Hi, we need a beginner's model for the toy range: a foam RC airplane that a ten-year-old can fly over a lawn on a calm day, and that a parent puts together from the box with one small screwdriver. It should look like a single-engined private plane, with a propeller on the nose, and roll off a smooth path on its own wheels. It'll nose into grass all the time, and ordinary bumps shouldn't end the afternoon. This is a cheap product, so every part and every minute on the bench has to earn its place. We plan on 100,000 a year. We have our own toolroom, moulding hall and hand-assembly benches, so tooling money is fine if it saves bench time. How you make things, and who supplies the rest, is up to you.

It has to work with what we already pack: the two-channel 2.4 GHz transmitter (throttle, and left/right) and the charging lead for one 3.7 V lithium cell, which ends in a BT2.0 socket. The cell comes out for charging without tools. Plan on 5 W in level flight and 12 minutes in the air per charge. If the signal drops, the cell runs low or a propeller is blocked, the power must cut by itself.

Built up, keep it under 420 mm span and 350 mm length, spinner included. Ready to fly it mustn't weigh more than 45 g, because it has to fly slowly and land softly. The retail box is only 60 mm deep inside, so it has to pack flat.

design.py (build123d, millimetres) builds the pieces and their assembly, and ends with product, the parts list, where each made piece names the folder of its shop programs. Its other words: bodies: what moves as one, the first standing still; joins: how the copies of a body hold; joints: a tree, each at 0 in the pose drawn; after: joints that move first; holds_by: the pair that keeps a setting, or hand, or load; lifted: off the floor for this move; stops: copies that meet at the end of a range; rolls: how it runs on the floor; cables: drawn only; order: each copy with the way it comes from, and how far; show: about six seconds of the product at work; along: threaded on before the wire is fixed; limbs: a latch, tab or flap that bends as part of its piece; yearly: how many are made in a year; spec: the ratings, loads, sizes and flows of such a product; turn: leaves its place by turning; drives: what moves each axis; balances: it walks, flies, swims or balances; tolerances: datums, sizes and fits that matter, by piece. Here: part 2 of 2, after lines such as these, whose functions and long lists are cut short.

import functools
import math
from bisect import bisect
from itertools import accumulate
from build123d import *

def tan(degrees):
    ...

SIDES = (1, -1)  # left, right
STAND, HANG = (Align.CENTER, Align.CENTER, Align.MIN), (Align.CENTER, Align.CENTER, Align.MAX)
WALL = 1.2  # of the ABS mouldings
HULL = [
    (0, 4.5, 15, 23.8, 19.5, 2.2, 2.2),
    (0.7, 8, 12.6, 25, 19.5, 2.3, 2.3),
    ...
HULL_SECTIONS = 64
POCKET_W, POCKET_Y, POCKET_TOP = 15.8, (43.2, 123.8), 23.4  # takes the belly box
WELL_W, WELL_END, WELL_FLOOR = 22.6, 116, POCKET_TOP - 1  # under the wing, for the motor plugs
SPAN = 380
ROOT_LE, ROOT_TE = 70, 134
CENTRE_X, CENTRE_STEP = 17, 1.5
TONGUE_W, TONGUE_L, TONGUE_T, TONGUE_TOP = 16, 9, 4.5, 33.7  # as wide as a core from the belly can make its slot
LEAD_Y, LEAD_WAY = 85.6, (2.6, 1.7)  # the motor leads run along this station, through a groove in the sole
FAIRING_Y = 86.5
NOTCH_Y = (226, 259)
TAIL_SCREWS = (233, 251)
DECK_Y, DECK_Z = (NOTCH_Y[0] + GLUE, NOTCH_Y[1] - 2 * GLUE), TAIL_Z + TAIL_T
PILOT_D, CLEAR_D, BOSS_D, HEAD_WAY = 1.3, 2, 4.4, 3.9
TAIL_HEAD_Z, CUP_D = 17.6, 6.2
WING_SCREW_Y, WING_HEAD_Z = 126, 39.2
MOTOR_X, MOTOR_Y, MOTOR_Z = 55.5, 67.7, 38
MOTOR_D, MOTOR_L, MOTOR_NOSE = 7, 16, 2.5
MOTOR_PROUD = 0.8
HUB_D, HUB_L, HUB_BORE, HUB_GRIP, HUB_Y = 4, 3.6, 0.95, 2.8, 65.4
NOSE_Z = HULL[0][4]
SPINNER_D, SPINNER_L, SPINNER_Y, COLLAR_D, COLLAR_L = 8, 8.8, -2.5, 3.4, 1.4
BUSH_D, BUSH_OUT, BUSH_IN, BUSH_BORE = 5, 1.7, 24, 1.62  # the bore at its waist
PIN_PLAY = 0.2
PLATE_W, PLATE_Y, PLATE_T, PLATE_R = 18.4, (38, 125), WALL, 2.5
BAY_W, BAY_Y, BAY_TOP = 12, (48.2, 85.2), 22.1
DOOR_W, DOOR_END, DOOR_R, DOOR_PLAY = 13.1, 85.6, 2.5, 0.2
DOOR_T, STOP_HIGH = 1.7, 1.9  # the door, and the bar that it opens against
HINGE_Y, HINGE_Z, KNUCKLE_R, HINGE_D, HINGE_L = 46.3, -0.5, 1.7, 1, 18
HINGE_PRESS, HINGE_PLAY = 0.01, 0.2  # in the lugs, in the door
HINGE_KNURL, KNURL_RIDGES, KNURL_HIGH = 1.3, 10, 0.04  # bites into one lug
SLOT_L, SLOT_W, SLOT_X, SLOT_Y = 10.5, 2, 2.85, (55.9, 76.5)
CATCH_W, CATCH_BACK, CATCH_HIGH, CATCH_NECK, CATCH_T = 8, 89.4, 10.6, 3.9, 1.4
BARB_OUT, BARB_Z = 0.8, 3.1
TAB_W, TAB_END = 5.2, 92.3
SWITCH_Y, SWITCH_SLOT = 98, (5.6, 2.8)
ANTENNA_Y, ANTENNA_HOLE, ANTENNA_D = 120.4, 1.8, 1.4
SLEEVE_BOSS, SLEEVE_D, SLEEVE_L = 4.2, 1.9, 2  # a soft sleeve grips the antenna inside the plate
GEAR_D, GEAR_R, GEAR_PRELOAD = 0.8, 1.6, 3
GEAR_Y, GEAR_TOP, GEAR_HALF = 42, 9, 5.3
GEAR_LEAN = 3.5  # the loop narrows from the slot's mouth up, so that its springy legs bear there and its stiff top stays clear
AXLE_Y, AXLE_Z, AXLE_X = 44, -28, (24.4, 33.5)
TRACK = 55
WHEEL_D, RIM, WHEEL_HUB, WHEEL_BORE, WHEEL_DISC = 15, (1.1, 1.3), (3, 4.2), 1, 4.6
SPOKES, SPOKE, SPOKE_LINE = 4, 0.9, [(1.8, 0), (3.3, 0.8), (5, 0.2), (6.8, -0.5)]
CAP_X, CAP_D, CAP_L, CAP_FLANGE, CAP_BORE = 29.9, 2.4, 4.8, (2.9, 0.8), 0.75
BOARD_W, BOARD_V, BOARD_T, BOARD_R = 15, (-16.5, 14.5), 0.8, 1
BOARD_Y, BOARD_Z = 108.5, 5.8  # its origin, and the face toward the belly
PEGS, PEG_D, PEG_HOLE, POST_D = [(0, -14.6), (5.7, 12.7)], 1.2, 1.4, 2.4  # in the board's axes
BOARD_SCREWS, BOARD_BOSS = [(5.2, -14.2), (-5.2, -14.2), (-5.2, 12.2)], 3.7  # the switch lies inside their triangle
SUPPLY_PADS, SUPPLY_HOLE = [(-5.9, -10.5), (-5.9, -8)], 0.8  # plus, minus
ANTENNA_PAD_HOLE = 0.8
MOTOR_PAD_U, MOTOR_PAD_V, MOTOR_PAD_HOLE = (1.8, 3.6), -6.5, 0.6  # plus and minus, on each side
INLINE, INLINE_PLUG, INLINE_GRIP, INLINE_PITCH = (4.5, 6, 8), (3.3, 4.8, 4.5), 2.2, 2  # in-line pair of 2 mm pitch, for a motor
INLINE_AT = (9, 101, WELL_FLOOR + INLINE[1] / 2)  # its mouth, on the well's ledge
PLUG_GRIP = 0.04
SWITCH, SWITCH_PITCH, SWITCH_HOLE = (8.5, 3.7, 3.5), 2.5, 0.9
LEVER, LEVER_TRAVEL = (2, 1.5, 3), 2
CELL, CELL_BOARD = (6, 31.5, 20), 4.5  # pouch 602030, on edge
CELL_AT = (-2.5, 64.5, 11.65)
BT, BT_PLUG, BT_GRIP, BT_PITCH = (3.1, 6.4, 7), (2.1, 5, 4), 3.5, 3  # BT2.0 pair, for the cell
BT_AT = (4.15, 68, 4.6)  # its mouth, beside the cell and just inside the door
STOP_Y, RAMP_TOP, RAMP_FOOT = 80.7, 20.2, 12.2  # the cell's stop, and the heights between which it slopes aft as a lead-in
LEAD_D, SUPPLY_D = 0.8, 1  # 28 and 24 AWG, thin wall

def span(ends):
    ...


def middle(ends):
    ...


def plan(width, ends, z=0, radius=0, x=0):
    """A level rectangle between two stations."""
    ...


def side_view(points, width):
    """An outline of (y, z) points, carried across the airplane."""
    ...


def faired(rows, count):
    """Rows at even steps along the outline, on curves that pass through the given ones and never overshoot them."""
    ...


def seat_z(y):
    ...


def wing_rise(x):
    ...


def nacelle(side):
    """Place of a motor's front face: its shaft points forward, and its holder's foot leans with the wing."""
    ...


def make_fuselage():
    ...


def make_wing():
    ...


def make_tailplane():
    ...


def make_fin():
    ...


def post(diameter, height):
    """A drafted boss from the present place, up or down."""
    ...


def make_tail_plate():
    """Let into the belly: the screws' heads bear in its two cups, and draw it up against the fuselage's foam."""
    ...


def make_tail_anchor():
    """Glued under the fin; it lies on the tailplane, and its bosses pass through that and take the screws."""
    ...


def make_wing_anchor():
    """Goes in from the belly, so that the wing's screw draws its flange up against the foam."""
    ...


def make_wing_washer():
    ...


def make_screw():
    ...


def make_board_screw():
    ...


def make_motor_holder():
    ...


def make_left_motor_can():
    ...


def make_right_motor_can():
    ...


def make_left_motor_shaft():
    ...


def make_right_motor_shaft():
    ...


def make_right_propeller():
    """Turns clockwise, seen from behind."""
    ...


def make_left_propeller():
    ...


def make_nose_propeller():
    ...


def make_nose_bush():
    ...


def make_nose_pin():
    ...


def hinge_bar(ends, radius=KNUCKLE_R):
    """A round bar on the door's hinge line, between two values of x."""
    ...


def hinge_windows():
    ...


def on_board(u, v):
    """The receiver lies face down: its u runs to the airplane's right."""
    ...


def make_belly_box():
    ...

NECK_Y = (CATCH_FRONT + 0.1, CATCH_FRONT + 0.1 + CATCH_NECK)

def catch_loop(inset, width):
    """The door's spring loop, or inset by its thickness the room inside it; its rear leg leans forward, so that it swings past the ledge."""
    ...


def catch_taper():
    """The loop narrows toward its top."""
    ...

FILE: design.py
@functools.cache
def make_door():
    with BuildPart() as door:
        extrude(plan(DOOR_W, (BAY_Y[0], DOOR_END), PLATE_T, DOOR_R), -DOOR_T)
        extrude(plan(DOOR_W, (HINGE_Y, BAY_Y[0] + 2 * DOOR_R), PLATE_T), -DOOR_T)
        add(hinge_bar((-DOOR_W / 2, DOOR_W / 2)))
        add(hinge_windows() + [hinge_bar((-DOOR_W, DOOR_W), (HINGE_D + HINGE_PLAY) / 2)], mode=Mode.SUBTRACT)
        with BuildSketch(Plane.XY.offset(PLATE_T)):
            with Locations(*[(side * SLOT_X, y) for side in SIDES for y in SLOT_Y]):
                SlotOverall(SLOT_L, SLOT_W, rotation=90)
        extrude(amount=-DOOR_T, mode=Mode.SUBTRACT)
        with BuildPart() as catch:
            add(catch_loop(0, CATCH_W))
            barb = [(CATCH_BACK - 0.6, BARB_Z), (CATCH_BACK + BARB_OUT, BARB_Z), (CATCH_BACK + BARB_OUT, BARB_Z + 0.5), (CATCH_BACK - 0.9, BARB_Z + 3.6)]
            add(side_view(barb, CATCH_W))
            extrude(plan(TAB_W + 0.2, (CATCH_BACK - 1.5, TAB_END), BARB_Z - 0.1), 5, mode=Mode.SUBTRACT)  # a barb on each side of the tab
            add(catch_loop(0, CATCH_W))
            add(catch_taper(), mode=Mode.INTERSECT)
            extrude(plan(TAB_W, (CATCH_BACK - 1.5, TAB_END), 0, 0.8), WALL)
            add(catch_loop(CATCH_T, 2 * CATCH_W), mode=Mode.SUBTRACT)
    return door.part


def make_hinge_pin():
    with BuildPart() as pin:
        Cylinder(HINGE_D / 2, HINGE_L, align=STAND)
        chamfer(pin.edges().group_by(Axis.Z)[0], 0.1)
        with BuildSketch(Plane.XY.offset(HINGE_L)):
            with PolarLocations(HINGE_D / 2 + KNURL_HIGH, KNURL_RIDGES):
                Polygon((0, 0), (-0.1, 0.1), (-0.1, -0.1), align=None)
        extrude(amount=-HINGE_KNURL)
    return pin.part


# ---------------------------------------------------------------- landing gear

def gear_corners():
    left = [*((GEAR_HALF - z * tan(GEAR_LEAN), GEAR_Y, z) for z in (GEAR_TOP, -0.9)), *((x, AXLE_Y, AXLE_Z) for x in AXLE_X)]
    return [Vector(-x, y, z) for x, y, z in left[::-1]] + [Vector(p) for p in left]


def make_gear_wire():
    with BuildPart() as wire:
        with BuildLine() as path:
            FilletPolyline(*gear_corners(), radius=GEAR_R)
        with BuildSketch(Plane(gear_corners()[0], z_dir=(1, 0, 0))):
            Circle(GEAR_D / 2)
        sweep(path=path.wire())
    return wire.part


def make_wheel():
    with BuildPart() as wheel:
        with BuildSketch(Plane.XZ):
            with Locations(((WHEEL_D - RIM[0]) / 2, 0)):
                RectangleRounded(*RIM, 0.4)
        revolve(axis=Axis.Z)
        with BuildSketch(mode=Mode.PRIVATE) as spoke:
            with BuildLine():
                Spline(*SPOKE_LINE)
            trace(line_width=SPOKE)
        with BuildSketch():
            Circle(WHEEL_DISC / 2)
            with PolarLocations(0, SPOKES):
                add(spoke.sketch)
        extrude(amount=SPOKE / 2 - 0.05, both=True)
        for way in SIDES:
            post(WHEEL_HUB[0], way * WHEEL_HUB[1] / 2)
        Hole(WHEEL_BORE / 2)
    return wheel.part


def make_wheel_cap():
    with BuildPart() as cap:
        post(CAP_D, CAP_L)
        fillet(cap.edges().group_by(Axis.Z)[-1], 0.7)
        Cylinder(CAP_FLANGE[0] / 2, CAP_FLANGE[1], align=STAND)
        Hole(CAP_BORE / 2, AXLE_X[1] - CAP_X)  # press fit on the 0.8 wire
        chamfer(cap.faces().sort_by(Axis.Z)[0].inner_wires()[0].edges(), 0.3)
    return cap.part


# ---------------------------------------------------------------- electrics

def board_holes():
    """Place and diameter of each hole, in the board's axes."""
    holes = [(spot, PEG_HOLE) for spot in PEGS] + [(spot, CLEAR_D) for spot in BOARD_SCREWS] + [(spot, SUPPLY_HOLE) for spot in SUPPLY_PADS]
    holes += [((k * SWITCH_PITCH, SWITCH_Y - BOARD_Y), SWITCH_HOLE) for k in (-1, 0, 1)]
    holes += [((side * u, MOTOR_PAD_V), MOTOR_PAD_HOLE) for side in SIDES for u in MOTOR_PAD_U]
    return holes + [((0, ANTENNA_Y - BOARD_Y), ANTENNA_PAD_HOLE)]


def make_receiver_board():
    with BuildPart() as board:
        with BuildSketch():
            with Locations((0, middle(BOARD_V))):
                RectangleRounded(BOARD_W, span(BOARD_V), BOARD_R)
            for spot, diameter in board_holes():
                with Locations(spot):
                    Circle(diameter / 2, mode=Mode.SUBTRACT)
        extrude(amount=BOARD_T)
    return board.part


def make_switch_body():
    length, width, high = SWITCH
    with BuildPart() as body:
        Box(length - 0.4, width - 0.4, high, align=STAND)
        with Locations((0, 0, high)):
            Box(length, width, high - 0.8, align=HANG)  # steel frame folded round the base
            Box(LEVER[0] + LEVER_TRAVEL, LEVER[1] + 0.2, 2, mode=Mode.SUBTRACT)
        with GridLocations(SWITCH_PITCH, 0, 3, 1):
            Box(0.6, 0.4, 2.2, align=HANG)
    return body.part


def make_switch_lever():
    with BuildPart() as lever:
        with Locations((-LEVER_TRAVEL / 2, 0, SWITCH[2] - 0.95)):
            Box(LEVER[0], LEVER[1], LEVER[2] + 0.95, align=STAND)
    return lever.part


def plug_body(size, play=0):
    """The part of a two-pin plug that goes into its socket, with the rib that keys it."""
    with BuildPart(mode=Mode.PRIVATE) as body:
        Box(size[0] + play, size[1] + play, size[2], align=HANG)
        with Locations((0, size[1] / 2, 0)):
            Box(0.8 + play, 0.6 + play, size[2], align=HANG)
    return body.part


def socket_housing(size, inside):
    with BuildPart() as socket:
        Box(*size, align=HANG)
        add(plug_body(inside, -PLUG_GRIP), mode=Mode.SUBTRACT)
    return socket.part


def plug_housing(size, inside, grip):
    with BuildPart() as plug:
        add(plug_body(inside))
        Box(size[0] - 0.4, size[1] - 0.3, grip, align=STAND)
    return plug.part


def make_motor_socket():
    return socket_housing(INLINE, INLINE_PLUG)


def make_motor_plug():
    return plug_housing(INLINE, INLINE_PLUG, INLINE_GRIP)


def make_battery_socket():
    return socket_housing(BT, BT_PLUG)


def make_battery_plug():
    return plug_housing(BT, BT_PLUG, BT_GRIP)


def make_antenna_sleeve():
    with BuildPart() as sleeve:  # as stretched over the wire
        Cylinder(SLEEVE_D / 2, SLEEVE_L, align=STAND)
        Hole(ANTENNA_D / 2)
    return sleeve.part


def make_cell():
    thick, length, wide = CELL
    with BuildPart() as cell:
        with Locations((0, -CELL_BOARD / 2, 0)):
            Box(thick, length - CELL_BOARD, wide)
        fillet(cell.edges().filter_by(Axis.Y), 0.3 * thick)  # the seams are folded up along the sides
        fillet(cell.faces().sort_by(Axis.Y)[0].edges(), 0.7)
    return cell.part


def make_cell_board():
    with BuildPart() as board:  # the protection circuit, under tape
        with Locations((0, (CELL[1] - CELL_BOARD) / 2, 0)):
            Box(3.6, CELL_BOARD, CELL[2] - 1.5)
        fillet(board.faces().sort_by(Axis.Y)[-1].edges(), 0.5)
    return board.part


# ---------------------------------------------------------------- on the floor

def ground_angle():
    """Nose-up angle at which the wheels and the end of the belly both touch."""
    reach = [Vector(row[0] - AXLE_Y, row[2] - AXLE_Z) for row in faired(HULL, HULL_SECTIONS) if row[0] > NOTCH_Y[0]]
    return min(math.degrees(math.atan2(r.Y, r.X) + math.asin(WHEEL_D / 2 / r.length)) for r in reach)


PITCH = Rot(-ground_angle(), 0, 0)
STANCE = Pos(0, AXLE_Y, WHEEL_D / 2) * PITCH * Pos(0, -AXLE_Y, -AXLE_Z)
FORWARD = Rot(90, 0, 0)  # turns a piece's z toward the nose
BOARD = Pos(0, BOARD_Y, BOARD_Z + BOARD_T) * Rot(0, 180, 0)
SWITCH_PLACE = BOARD * Pos(0, SWITCH_Y - BOARD_Y, BOARD_T)
BATTERY_MOUTH = Pos(BT_AT) * Rot(-90, 0, 0)


def at(*point):
    return [round(v, 4) for v in (STANCE * Pos(*point)).position]


def way(*direction):
    return [round(v, 6) for v in (PITCH * Pos(Vector(*direction).normalized())).position]


def motor_mouth(side):
    return Pos(side * INLINE_AT[0], *INLINE_AT[1:]) * FORWARD


def axle(side, x):
    return Pos(side * x, AXLE_Y, AXLE_Z) * Rot(0, side * 90, 0)


if __name__ == "__main__":
    screw, board_screw, holder = make_screw(), make_board_screw(), make_motor_holder()
    wheel, cap, socket, plug = make_wheel(), make_wheel_cap(), make_motor_socket(), make_motor_plug()
    assembly = Compound(children=[
        STANCE * make_fuselage(),  # Fuselage-1
        STANCE * make_wing(),  # Wing-1
        STANCE * make_tailplane(),  # Tailplane-1
        STANCE * make_fin(),  # Fin-1
        STANCE * make_tail_plate(),  # Tail plate-1
        STANCE * Pos(0, middle(TAIL_SCREWS), DECK_Z) * make_tail_anchor(),  # Tail anchor-1
        STANCE * make_wing_anchor(),  # Wing anchor-1
        STANCE * Pos(0, WING_SCREW_Y, WING_HEAD_Z) * make_wing_washer(),  # Wing washer-1
        *[STANCE * Pos(0, y, TAIL_HEAD_Z) * Rot(180, 0, 0) * screw for y in TAIL_SCREWS],  # Screw
        STANCE * Pos(0, WING_SCREW_Y, WING_HEAD_Z) * screw,  # Screw-3
        *[STANCE * nacelle(side) * Pos(0, 0, -MOTOR_PROUD) * holder for side in SIDES],  # Motor holder
        STANCE * nacelle(1) * make_left_motor_can(),  # Left motor can-1
        STANCE * nacelle(1) * make_left_motor_shaft(),  # Left motor shaft-1
        STANCE * nacelle(-1) * make_right_motor_can(),  # Right motor can-1
        STANCE * nacelle(-1) * make_right_motor_shaft(),  # Right motor shaft-1
        STANCE * Pos(MOTOR_X, HUB_Y, MOTOR_Z) * FORWARD * make_left_propeller(),  # Left propeller-1
        STANCE * Pos(-MOTOR_X, HUB_Y, MOTOR_Z) * FORWARD * make_right_propeller(),  # Right propeller-1
        STANCE * Pos(0, 0, NOSE_Z) * FORWARD * make_nose_bush(),  # Nose bush-1
        STANCE * Pos(0, BUSH_IN + PIN_PLAY, NOSE_Z) * FORWARD * make_nose_pin(),  # Nose pin-1
        STANCE * Pos(0, SPINNER_Y, NOSE_Z) * FORWARD * make_nose_propeller(),  # Nose propeller-1
        STANCE * make_belly_box(),  # Belly box-1
        STANCE * make_door(),  # Door-1
        STANCE * Pos(-HINGE_L / 2, HINGE_Y, HINGE_Z) * Rot(0, 90, 0) * make_hinge_pin(),  # Hinge pin-1
        STANCE * BOARD * make_receiver_board(),  # Receiver board-1
        *[STANCE * Pos(*on_board(*spot), BOARD_Z + BOARD_T) * board_screw for spot in BOARD_SCREWS],  # Board screw
        STANCE * Pos(0, ANTENNA_Y, PLATE_T) * make_antenna_sleeve(),  # Antenna sleeve-1
        STANCE * SWITCH_PLACE * make_switch_body(),  # Switch body-1
        STANCE * SWITCH_PLACE * make_switch_lever(),  # Switch lever-1
        *[STANCE * motor_mouth(side) * socket for side in SIDES],  # Motor socket
        *[STANCE * motor_mouth(side) * plug for side in SIDES],  # Motor plug
        STANCE * BATTERY_MOUTH * make_battery_socket(),  # Battery socket-1
        STANCE * BATTERY_MOUTH * make_battery_plug(),  # Battery plug-1
        STANCE * Pos(CELL_AT) * make_cell(),  # Cell-1
        STANCE * Pos(CELL_AT) * make_cell_board(),  # Cell board-1
        STANCE * make_gear_wire(),  # Gear wire-1
        *[STANCE * axle(side, TRACK / 2) * wheel for side in SIDES],  # Wheel
        *[STANCE * axle(side, CAP_X) * cap for side in SIDES],  # Wheel cap
    ])


def lead(diameter, finish, *corners):
    """A cable through corners, each rounded to a little over three diameters."""
    points = [Vector(p) for p in corners]
    runs = [(b - a).normalized() for a, b in zip(points, points[1:])]
    stops = [(points[0], runs[0])]
    for corner, before, after in zip(points[1:], runs, runs[1:]):
        reach = max(3.2 * diameter * tan(before.get_angle(after) / 2), 1.5)
        stops += [(corner - before * reach, before), (corner + after * reach, after)]
    stops.append((points[-1], runs[-1]))
    stops = [stops[0]] + [b for a, b in zip(stops, stops[1:]) if (b[0] - a[0]).length > 0.4]
    return {"d": diameter, "finish": finish, "through": [["airframe", at(*p), way(*d)] for p, d in stops]}


def motor_lead(side, pole, finish):
    """From a motor's rear cap, inboard under the wing, and in a slack loop through the well to its plug."""
    y, z, apart = LEAD_Y - 0.45 * pole, INLINE_AT[2] + pole * INLINE_PITCH / 2, 0.45 * pole
    under, bend, turn = seat_z(LEAD_Y) + LEAD_WAY[1] - LEAD_D, MOTOR_X - 11, FAIRING_Y - 0.5
    x, far, near, high = 2.6 + apart, INLINE_AT[1] + 5 - apart, INLINE_AT[1] - 10 - apart, INLINE_AT[2] + 7 + apart
    corners = [(MOTOR_X, MOTOR_Y + MOTOR_L - 0.4, MOTOR_Z + 1.2 * pole), (MOTOR_X, turn, MOTOR_Z + 1.2 * pole), (bend, y, under + wing_rise(bend)),
               (CENTRE_X + 2, y, under), (WELL_W / 2 + 1, y, under - 0.3), (x, y, high + 1.5), (x, far, high), (x, far, z), (x, near, z),
               (INLINE_AT[0], near, z), (INLINE_AT[0], INLINE_AT[1] - INLINE_GRIP, z)]
    return lead(LEAD_D, finish, *[(side * u, v, w) for u, v, w in corners])


def motor_pigtail(side, pole, finish):
    """From a motor socket to the receiver, long enough to lift the socket clear of the wing's seat."""
    x, pad, back = MOTOR_PAD_U[pole < 0], BOARD_Y + MOTOR_PAD_V, INLINE_AT[1] + INLINE[2]
    z, face = INLINE_AT[2] + pole * INLINE_PITCH / 2, BOARD_Z + BOARD_T
    corners = [(INLINE_AT[0], back, z), (INLINE_AT[0], back + 3, z), (x, back + 3, z - 2), (x, POCKET_Y[1] - 2.5, face + 7), (x, pad, face + 4.5), (x, pad, face)]
    return lead(LEAD_D, finish, *[(side * u, v, w) for u, v, w in corners])


def cell_lead(pole, finish):
    """From the cell's taped end, round under the ramp and ahead of the catch, and forward into its plug."""
    x, end, z, low = CELL_AT[0], CELL_AT[1] + CELL[1] / 2, RAMP_FOOT - 4 + 1.5 * pole, BT_AT[2] + pole * BT_PITCH / 2
    return lead(SUPPLY_D, finish, (x, end, z), (x, end + 3.3, z), (BT_AT[0], end + 3.3, low), (BT_AT[0], BT_AT[1] + BT_GRIP, low))


def supply_lead(pole, pad, finish):
    """From the battery socket, folded back under the bay's roof, to the receiver; unfolded it lets the socket hang out of the door."""
    x, back, low = BT_AT[0], BT_AT[1] - BT[2], BT_AT[2] + pole * BT_PITCH / 2
    fold, high = back - 4.4 + 0.7 * pole, BAY_TOP - 4.5 + 0.7 * pole
    return lead(SUPPLY_D, finish, (x, back, low), (x, fold, low), (x, fold, high), (x, BAY_Y[1] + 1.5 * pole, high),
                (*on_board(*pad), high), (*on_board(*pad), BOARD_Z + BOARD_T))


def made(folder, material, finish, **more):
    return {"folder": folder, "material": material, "finish": finish, **more}


def step(copies, *direction, travel):
    return {"put": copies.split(", "), "from": way(*direction), "travel": travel}


def drive_group(hand, k):
    """The leads drop in through the holder's slit, and the can follows them from the front."""
    return {"group": f"{hand.lower()} drive", "steps": [{"put": [f"Motor holder-{k}"]}, step(f"{hand} motor can-1, {hand} motor shaft-1", 0, -1, 0, travel=20),
                                                        step(f"{hand} propeller-1", 0, -1, 0, travel=8)]}


HANDS = ((1, "Left"), (2, "Right"))
MOTOR = "coreless motor 7 x 16, shaft 1, 3.7 V, 46000 rpm"
LEFT_MOTOR = MOTOR + ", CW seen on the shaft end with white on plus and black on minus"
RIGHT_MOTOR = MOTOR + ", CCW seen on the shaft end with red on plus and blue on minus"
SLIDE_SWITCH = "SS12D00G3 slide switch, one changeover, 0.5 A, leads trimmed"
POUCH = "lithium polymer pouch cell 602030, 3.7 V, 0.3 Ah, 20C, with protection board"  # a high-rate cell: the plain 1C cell of this size won't do
WHITE, BLACK, FOAM = "#e6e3f0 plastic", "black plastic", "#f1f0f3 plastic"
ALONG, ACROSS = way(0, -1, 0), [1, 0, 0]
DOOR_OPEN, CATCH_PRESSED = -143, -6.3
LOADED_RPM = 26000

product = {
    "name": "Foam RC toy airplane, twin motor",
    "yearly": 100000,
    "pieces": {
        "Fuselage": made("fuselage", "foam", FOAM),
        "Wing": made("wing", "foam", FOAM),
        "Tailplane": made("tailplane", "foam", FOAM),
        "Fin": made("fin", "foam", FOAM),
        "Tail plate": made("tail_plate", "ABS", WHITE),
        "Tail anchor": made("tail_anchor", "ABS", WHITE),
        "Wing anchor": made("wing_anchor", "ABS", WHITE),
        "Wing washer": made("wing_washer", "ABS", WHITE),
        "Screw": {"bought": "TAPPING 1.7x10"},
        "Board screw": {"bought": "TAPPING 1.7x5"},
        "Motor holder": made("motor_holder", "ABS", WHITE),
        "Left motor can": {"bought": LEFT_MOTOR, "material": "steel, nickel plated", "finish": "nickel", "grams": 2.7},  # with its leads
        "Left motor shaft": {"bought": LEFT_MOTOR, "material": "stainless steel", "finish": "steel", "grams": 0.15},
        "Right motor can": {"bought": RIGHT_MOTOR, "material": "steel, nickel plated", "finish": "nickel", "grams": 2.7},
        "Right motor shaft": {"bought": RIGHT_MOTOR, "material": "stainless steel", "finish": "steel", "grams": 0.15},
        "Left propeller": made("left_propeller", "PP", BLACK),
        "Right propeller": made("right_propeller", "PP", BLACK),
        "Nose bush": made("nose_bush", "PA6", BLACK),
        "Nose pin": made("nose_pin", "stainless steel 304", "steel"),
        "Nose propeller": made("nose_propeller", "PP", BLACK),
        "Belly box": made("belly_box", "ABS", WHITE),
        "Door": made("door", "ABS", WHITE),
        "Hinge pin": {"bought": "hinge pin 1 x 18, knurled at one end", "material": "steel, nickel plated", "finish": "nickel", "grams": 0.11},
        "Receiver board": made("receiver_board", "FR4", "green"),
        "Antenna sleeve": {"bought": "silicone sleeve 1.9 x 0.3, cut to 2", "material": "silicone", "finish": "black rubber", "grams": 0.01},
        "Switch body": {"bought": SLIDE_SWITCH, "material": "zinc steel", "finish": "zinc steel", "grams": 0.24},
        "Switch lever": {"bought": SLIDE_SWITCH, "material": "pom", "finish": BLACK, "grams": 0.04},
        "Motor socket": {"bought": "in-line socket, 2 pins, 2 mm, 3 A", "material": "PA66", "finish": "white plastic", "grams": 0.2},
        "Motor plug": {"bought": "plug, 2 pins, 2 mm, 3 A", "material": "PA66", "finish": "white plastic", "grams": 0.15},
        "Battery socket": {"bought": "BT2.0 socket, 2 pins, 9 A", "material": "PA66", "finish": "white plastic", "grams": 0.25},
        "Battery plug": {"bought": "BT2.0 plug, 2 pins, 9 A", "material": "PA66", "finish": "white plastic", "grams": 0.25},
        "Cell": {"bought": POUCH, "material": "foil pouch, lithium polymer", "finish": "silver foil", "grams": 7.2},
        "Cell board": {"bought": POUCH, "material": "circuit board under polyimide tape", "finish": "yellow tape", "grams": 0.5},
        "Gear wire": made("gear_wire", "stainless spring steel 301", "steel", flexible=True),
        "Wheel": made("wheel", "PP", BLACK),
        "Wheel cap": made("wheel_cap", "PP", BLACK),
    },
    "bodies": {
        "airframe": ["Fuselage-1"],
        "left rotor": ["Left motor shaft-1", "Left propeller-1"],
        "right rotor": ["Right motor shaft-1", "Right propeller-1"],
        "nose rotor": ["Nose pin-1", "Nose propeller-1"],
        "left wheel": ["Wheel-1"],
        "right wheel": ["Wheel-2"],
        "door": ["Door-1"],
        "switch lever": ["Switch lever-1"],
    },
    "joins": [
        # All that is glued to foam takes a contact cement for polypropylene
        ["Belly box-1", "Fuselage-1", "glue"], ["Nose bush-1", "Fuselage-1", "glue"],
        ["Wing anchor-1", "Fuselage-1", "glue"], ["Wing washer-1", "Wing-1", "glue"],
        ["Tail plate-1", "Fuselage-1", "glue"], ["Tail anchor-1", "Fin-1", "glue"],
        *[[f"Motor holder-{k}", "Wing-1", "glue"] for k in (1, 2)],
        # The ribs centre each can, and a drop of elastic cement that bears 100 C keeps it in when it is hot
        *[[f"{hand} motor can-1", f"Motor holder-{k}", how] for k, hand in HANDS for how in ("press", "glue")],
        *[[f"{hand} propeller-1", f"{hand} motor shaft-1", "press"] for _, hand in HANDS],
        ["Nose propeller-1", "Nose pin-1", "press"],
        ["Hinge pin-1", "Belly box-1", "press"],
        ["Switch body-1", "Receiver board-1", "solder"],
        ["Antenna sleeve-1", "Belly box-1", "press"],
        *[[f"Motor socket-{k}", "Fuselage-1", "rests"] for k in (1, 2)],  # tucked loose into the well, on its leads
        # The plugs hold by their contacts and a friction lock, and part by hand
        *[[f"Motor plug-{k}", f"Motor socket-{k}", "press"] for k in (1, 2)],
        ["Battery plug-1", "Battery socket-1", "press"],
        ["Cell board-1", "Cell-1", "solder"],  # on the cell's tabs, as bought
        ["Gear wire-1", "Belly box-1", "clamp"],  # the wire springs outward against the ends of its slot, and pulls out by hand
        *[[f"Wheel cap-{k}", "Gear wire-1", "press"] for k in (1, 2)],
    ],

    "joints": [
        {"name": "left propeller", "type": "hinge", "on": "airframe", "moves": "left rotor", "at": at(MOTOR_X, MOTOR_Y, MOTOR_Z), "axis": way(0, 1, 0)},
        {"name": "right propeller", "type": "hinge", "on": "airframe", "moves": "right rotor", "at": at(-MOTOR_X, MOTOR_Y, MOTOR_Z), "axis": ALONG},
        {"name": "nose propeller", "type": "hinge", "on": "airframe", "moves": "nose rotor", "at": at(0, 0, NOSE_Z), "axis": ALONG},
        {"name": "left wheel", "type": "hinge", "on": "airframe", "moves": "left wheel", "at": at(TRACK / 2, AXLE_Y, AXLE_Z), "axis": ACROSS},
        {"name": "right wheel", "type": "hinge", "on": "airframe", "moves": "right wheel", "at": at(-TRACK / 2, AXLE_Y, AXLE_Z), "axis": ACROSS},
        {"name": "door", "type": "hinge", "on": "airframe", "moves": "door", "at": at(0, HINGE_Y, HINGE_Z), "axis": ACROSS, "range": [DOOR_OPEN, 0],
         "after": {"catch": CATCH_PRESSED}, "holds_by": ["catch", "Belly box-1"], "lifted": True},
        {"name": "power switch", "type": "slide", "on": "airframe", "moves": "switch lever", "at": at(0, SWITCH_Y, 0), "axis": [-1, 0, 0], "range": [0, LEVER_TRAVEL],
         "holds_by": ["Switch lever-1", "Switch body-1"]},
    ],
    "limbs": [{"name": "catch", "of": "Door-1", "box": [[-CATCH_W, middle(NECK_Y), -1], [CATCH_W, TAB_END + 1, CATCH_HIGH + 2]],
               "at": at(0, middle(NECK_Y), CATCH_HIGH + 1), "axis": ACROSS, "range": [CATCH_PRESSED, 0]}],
    "stops": [{"joint": "door", "at": 0, "between": ["Door-1", "Belly box-1"]}, {"joint": "door", "at": DOOR_OPEN, "between": ["Door-1", "Belly box-1"]}],
    "drives": [{"joint": f"{hand.lower()} propeller", "by": [f"{hand} motor can-1", f"{hand} motor shaft-1"], "rated": 0.0007, "peak": 0.0015,
                "speed": 6 * LOADED_RPM} for _, hand in HANDS],
    "balances": True,  # it flies; on the ground it stands on its wheels and its tail
    "rolls": {"along": [0, -1, 0], "wheels": [["left wheel", "Wheel-1"], ["right wheel", "Wheel-2"]]},
    # VBAT, 3.7 V, 1.8 A at full power and 3.9 A at peak: cell (6 A), its red and black lead, BT2.0 plug and socket (9 A), receiver J1.
    # +3V0, 3 V, 25 mA: from VBAT through the slide switch SW1 and the regulator U1, for controller U2, radio U3 and lamp D3.
    # Left motor, 0.9 A and 1.95 A at peak: VBAT on white and the low-side MOSFET Q1 on black, pads J2, pigtail, in-line plug (3 A), lead.
    # Right motor, likewise: VBAT on red and the low-side MOSFET Q2 on blue, pads J3. Each pigtail has the colours of its motor.
    # Both MOSFETs return through the shunt R6. U2 reads each motor's current while the other's gate is low, and above 1.4 A for 0.3 s
    # (a blocked propeller) it stops both until the throttle has been shut. It does the same when the cell, read through R8 and R9, stays under 3.2 V.
    # With the switch off, or the signal lost, the gates are pulled down and both motors stop. Antenna: a quarter wave of wire on U3.
    # The battery leads and the pigtails are bedded in a spot of glue at the board, which is left undrawn
    "cables": [
        *[cable(side, pole, finish) for cable in (motor_lead, motor_pigtail)
          for side, pole, finish in ((1, 1, "white plastic"), (1, -1, BLACK), (-1, 1, "red plastic"), (-1, -1, "blue plastic"))],
        cell_lead(-1, "red plastic"), cell_lead(1, BLACK),
        supply_lead(-1, SUPPLY_PADS[0], "red plastic"), supply_lead(1, SUPPLY_PADS[1], BLACK),
        lead(ANTENNA_D, BLACK, (0, ANTENNA_Y, BOARD_Z), (0, ANTENNA_Y, -4.6), (-0.5, 129, -4.6), (2, 140.5, -4.2)),
    ],
    "order": [
        {"put": ["Fuselage-1"]},
        step("Wing anchor-1, Tail plate-1", 0, 0, -1, travel=38),
        {"group": "nose", "steps": [{"put": ["Nose bush-1"]}, step("Nose pin-1", 0, 1, 0, travel=36), step("Nose propeller-1", 0, -1, 0, travel=10)]},
        step("@nose", 0, -1, 0, travel=30),
        {"group": "receiver", "steps": [{"put": ["Receiver board-1"]}, step("Switch body-1, Switch lever-1", 0, 0, -1, travel=6)]},
        {"group": "box", "steps": [{"put": ["Belly box-1"]}, step("Antenna sleeve-1", 0, 0, 1, travel=24), step("@receiver", 0, 0, 1, travel=28),
                                   step("Board screw-1, Board screw-2, Board screw-3", 0, 0, 1, travel=24)]},
        step("@box", 0, 0, -1, travel=28),
        # The three sockets come in on the receiver's leads, and are plugged outside the fuselage
        {"group": "battery plugs", "steps": [{"put": ["Battery socket-1"]}, step("Battery plug-1", 0, 1, 0, travel=8)]},
        step("@battery plugs", 0, 0, -1, travel=14),
        step("Cell-1, Cell board-1", 0, 0, -1, travel=26),  # the buyer fits it last, through the open door
        step("Door-1", 0, 0, -1, travel=15),
        step("Hinge pin-1", 1, 0, 0, travel=30),
        step("Tailplane-1", 0, 0, 1, travel=12),
        {"group": "fin", "steps": [{"put": ["Fin-1"]}, step("Tail anchor-1", 0, 0, -1, travel=6)]},
        step("@fin", 0, 0, 1, travel=12),
        step("Screw-1, Screw-2", 0, 0, -1, travel=20),
        *[drive_group(hand, k) for k, hand in HANDS],
        {"group": "wing", "steps": [{"put": ["Wing-1"]}, step("Wing washer-1", 0, 0, 1, travel=8),
                                    step("@left drive", 0, 0, -1, travel=15), step("@right drive", 0, 0, -1, travel=15)]},
        # The plugs hang on the finished wing's leads: they are mated beside the fuselage, and tucked into the well
        *[{"group": f"motor plugs {k}", "steps": [{"put": [f"Motor socket-{k}"]}, step(f"Motor plug-{k}", 0, -1, 0, travel=8)]} for k in (1, 2)],
        *[step(f"@motor plugs {k}", 0, 0, 1, travel=22) for k in (1, 2)],
        {"put": ["@wing"], "turn": {"at": at(0, ROOT_LE, TONGUE_TOP), "axis": ACROSS, "angle": 2.5},
         "path": [[11 * v for v in way(0, 1, tan(1))], [25 * v for v in way(0, 0, 1)]]},
        step("Screw-3", 0, 0, 1, travel=14),
        {"group": "landing gear", "steps": [{"put": ["Gear wire-1"]}, step("Wheel-1", 1, 0, 0, travel=10), step("Wheel-2", -1, 0, 0, travel=10),
                                            step("Wheel cap-1", 1, 0, 0, travel=6), step("Wheel cap-2", -1, 0, 0, travel=6)]},
        step("@landing gear", 0, 0, -1, travel=14),
    ],
    "show": [
        {"move": {"power switch": LEVER_TRAVEL}, "seconds": 0.4},
        {"move": {"power switch": 0}, "seconds": 0.4},
        {"move": {"left propeller": 1080, "right propeller": 1080}, "seconds": 1.2},
        {"move": {"left propeller": 3240, "right propeller": 1800, "nose propeller": 180, "roll": 40}, "seconds": 1, "steady": True},
        {"move": {"left propeller": 3960, "right propeller": 3960, "nose propeller": 540, "roll": 120}, "seconds": 1, "steady": True},
        {"move": {"left propeller": 9360, "right propeller": 9360, "nose propeller": 1800, "roll": 400}, "seconds": 2, "steady": True},
    ],
    # The bores of the driven propellers and the wheel caps, which are held by their core pins
    "tolerances": {name: {"datums": [[0, face, 0]], "features": [{"at": [0, 0, HUB_GRIP / 2], "size": [-0.03, 0.03]}]}
                   for name, face in (("Left propeller", HUB_D / 2 - 0.5), ("Right propeller", HUB_D / 2 - 0.5), ("Wheel cap", CAP_D / 2))},
    "spec": {
        "size": [SPAN, 300, 90],
        "grams": 37,
        "volts": 3.7,
        "watts": 5,  # in level flight; 6.7 at full power, with 28 g of thrust
        "run_hours": 0.2,
    },
}
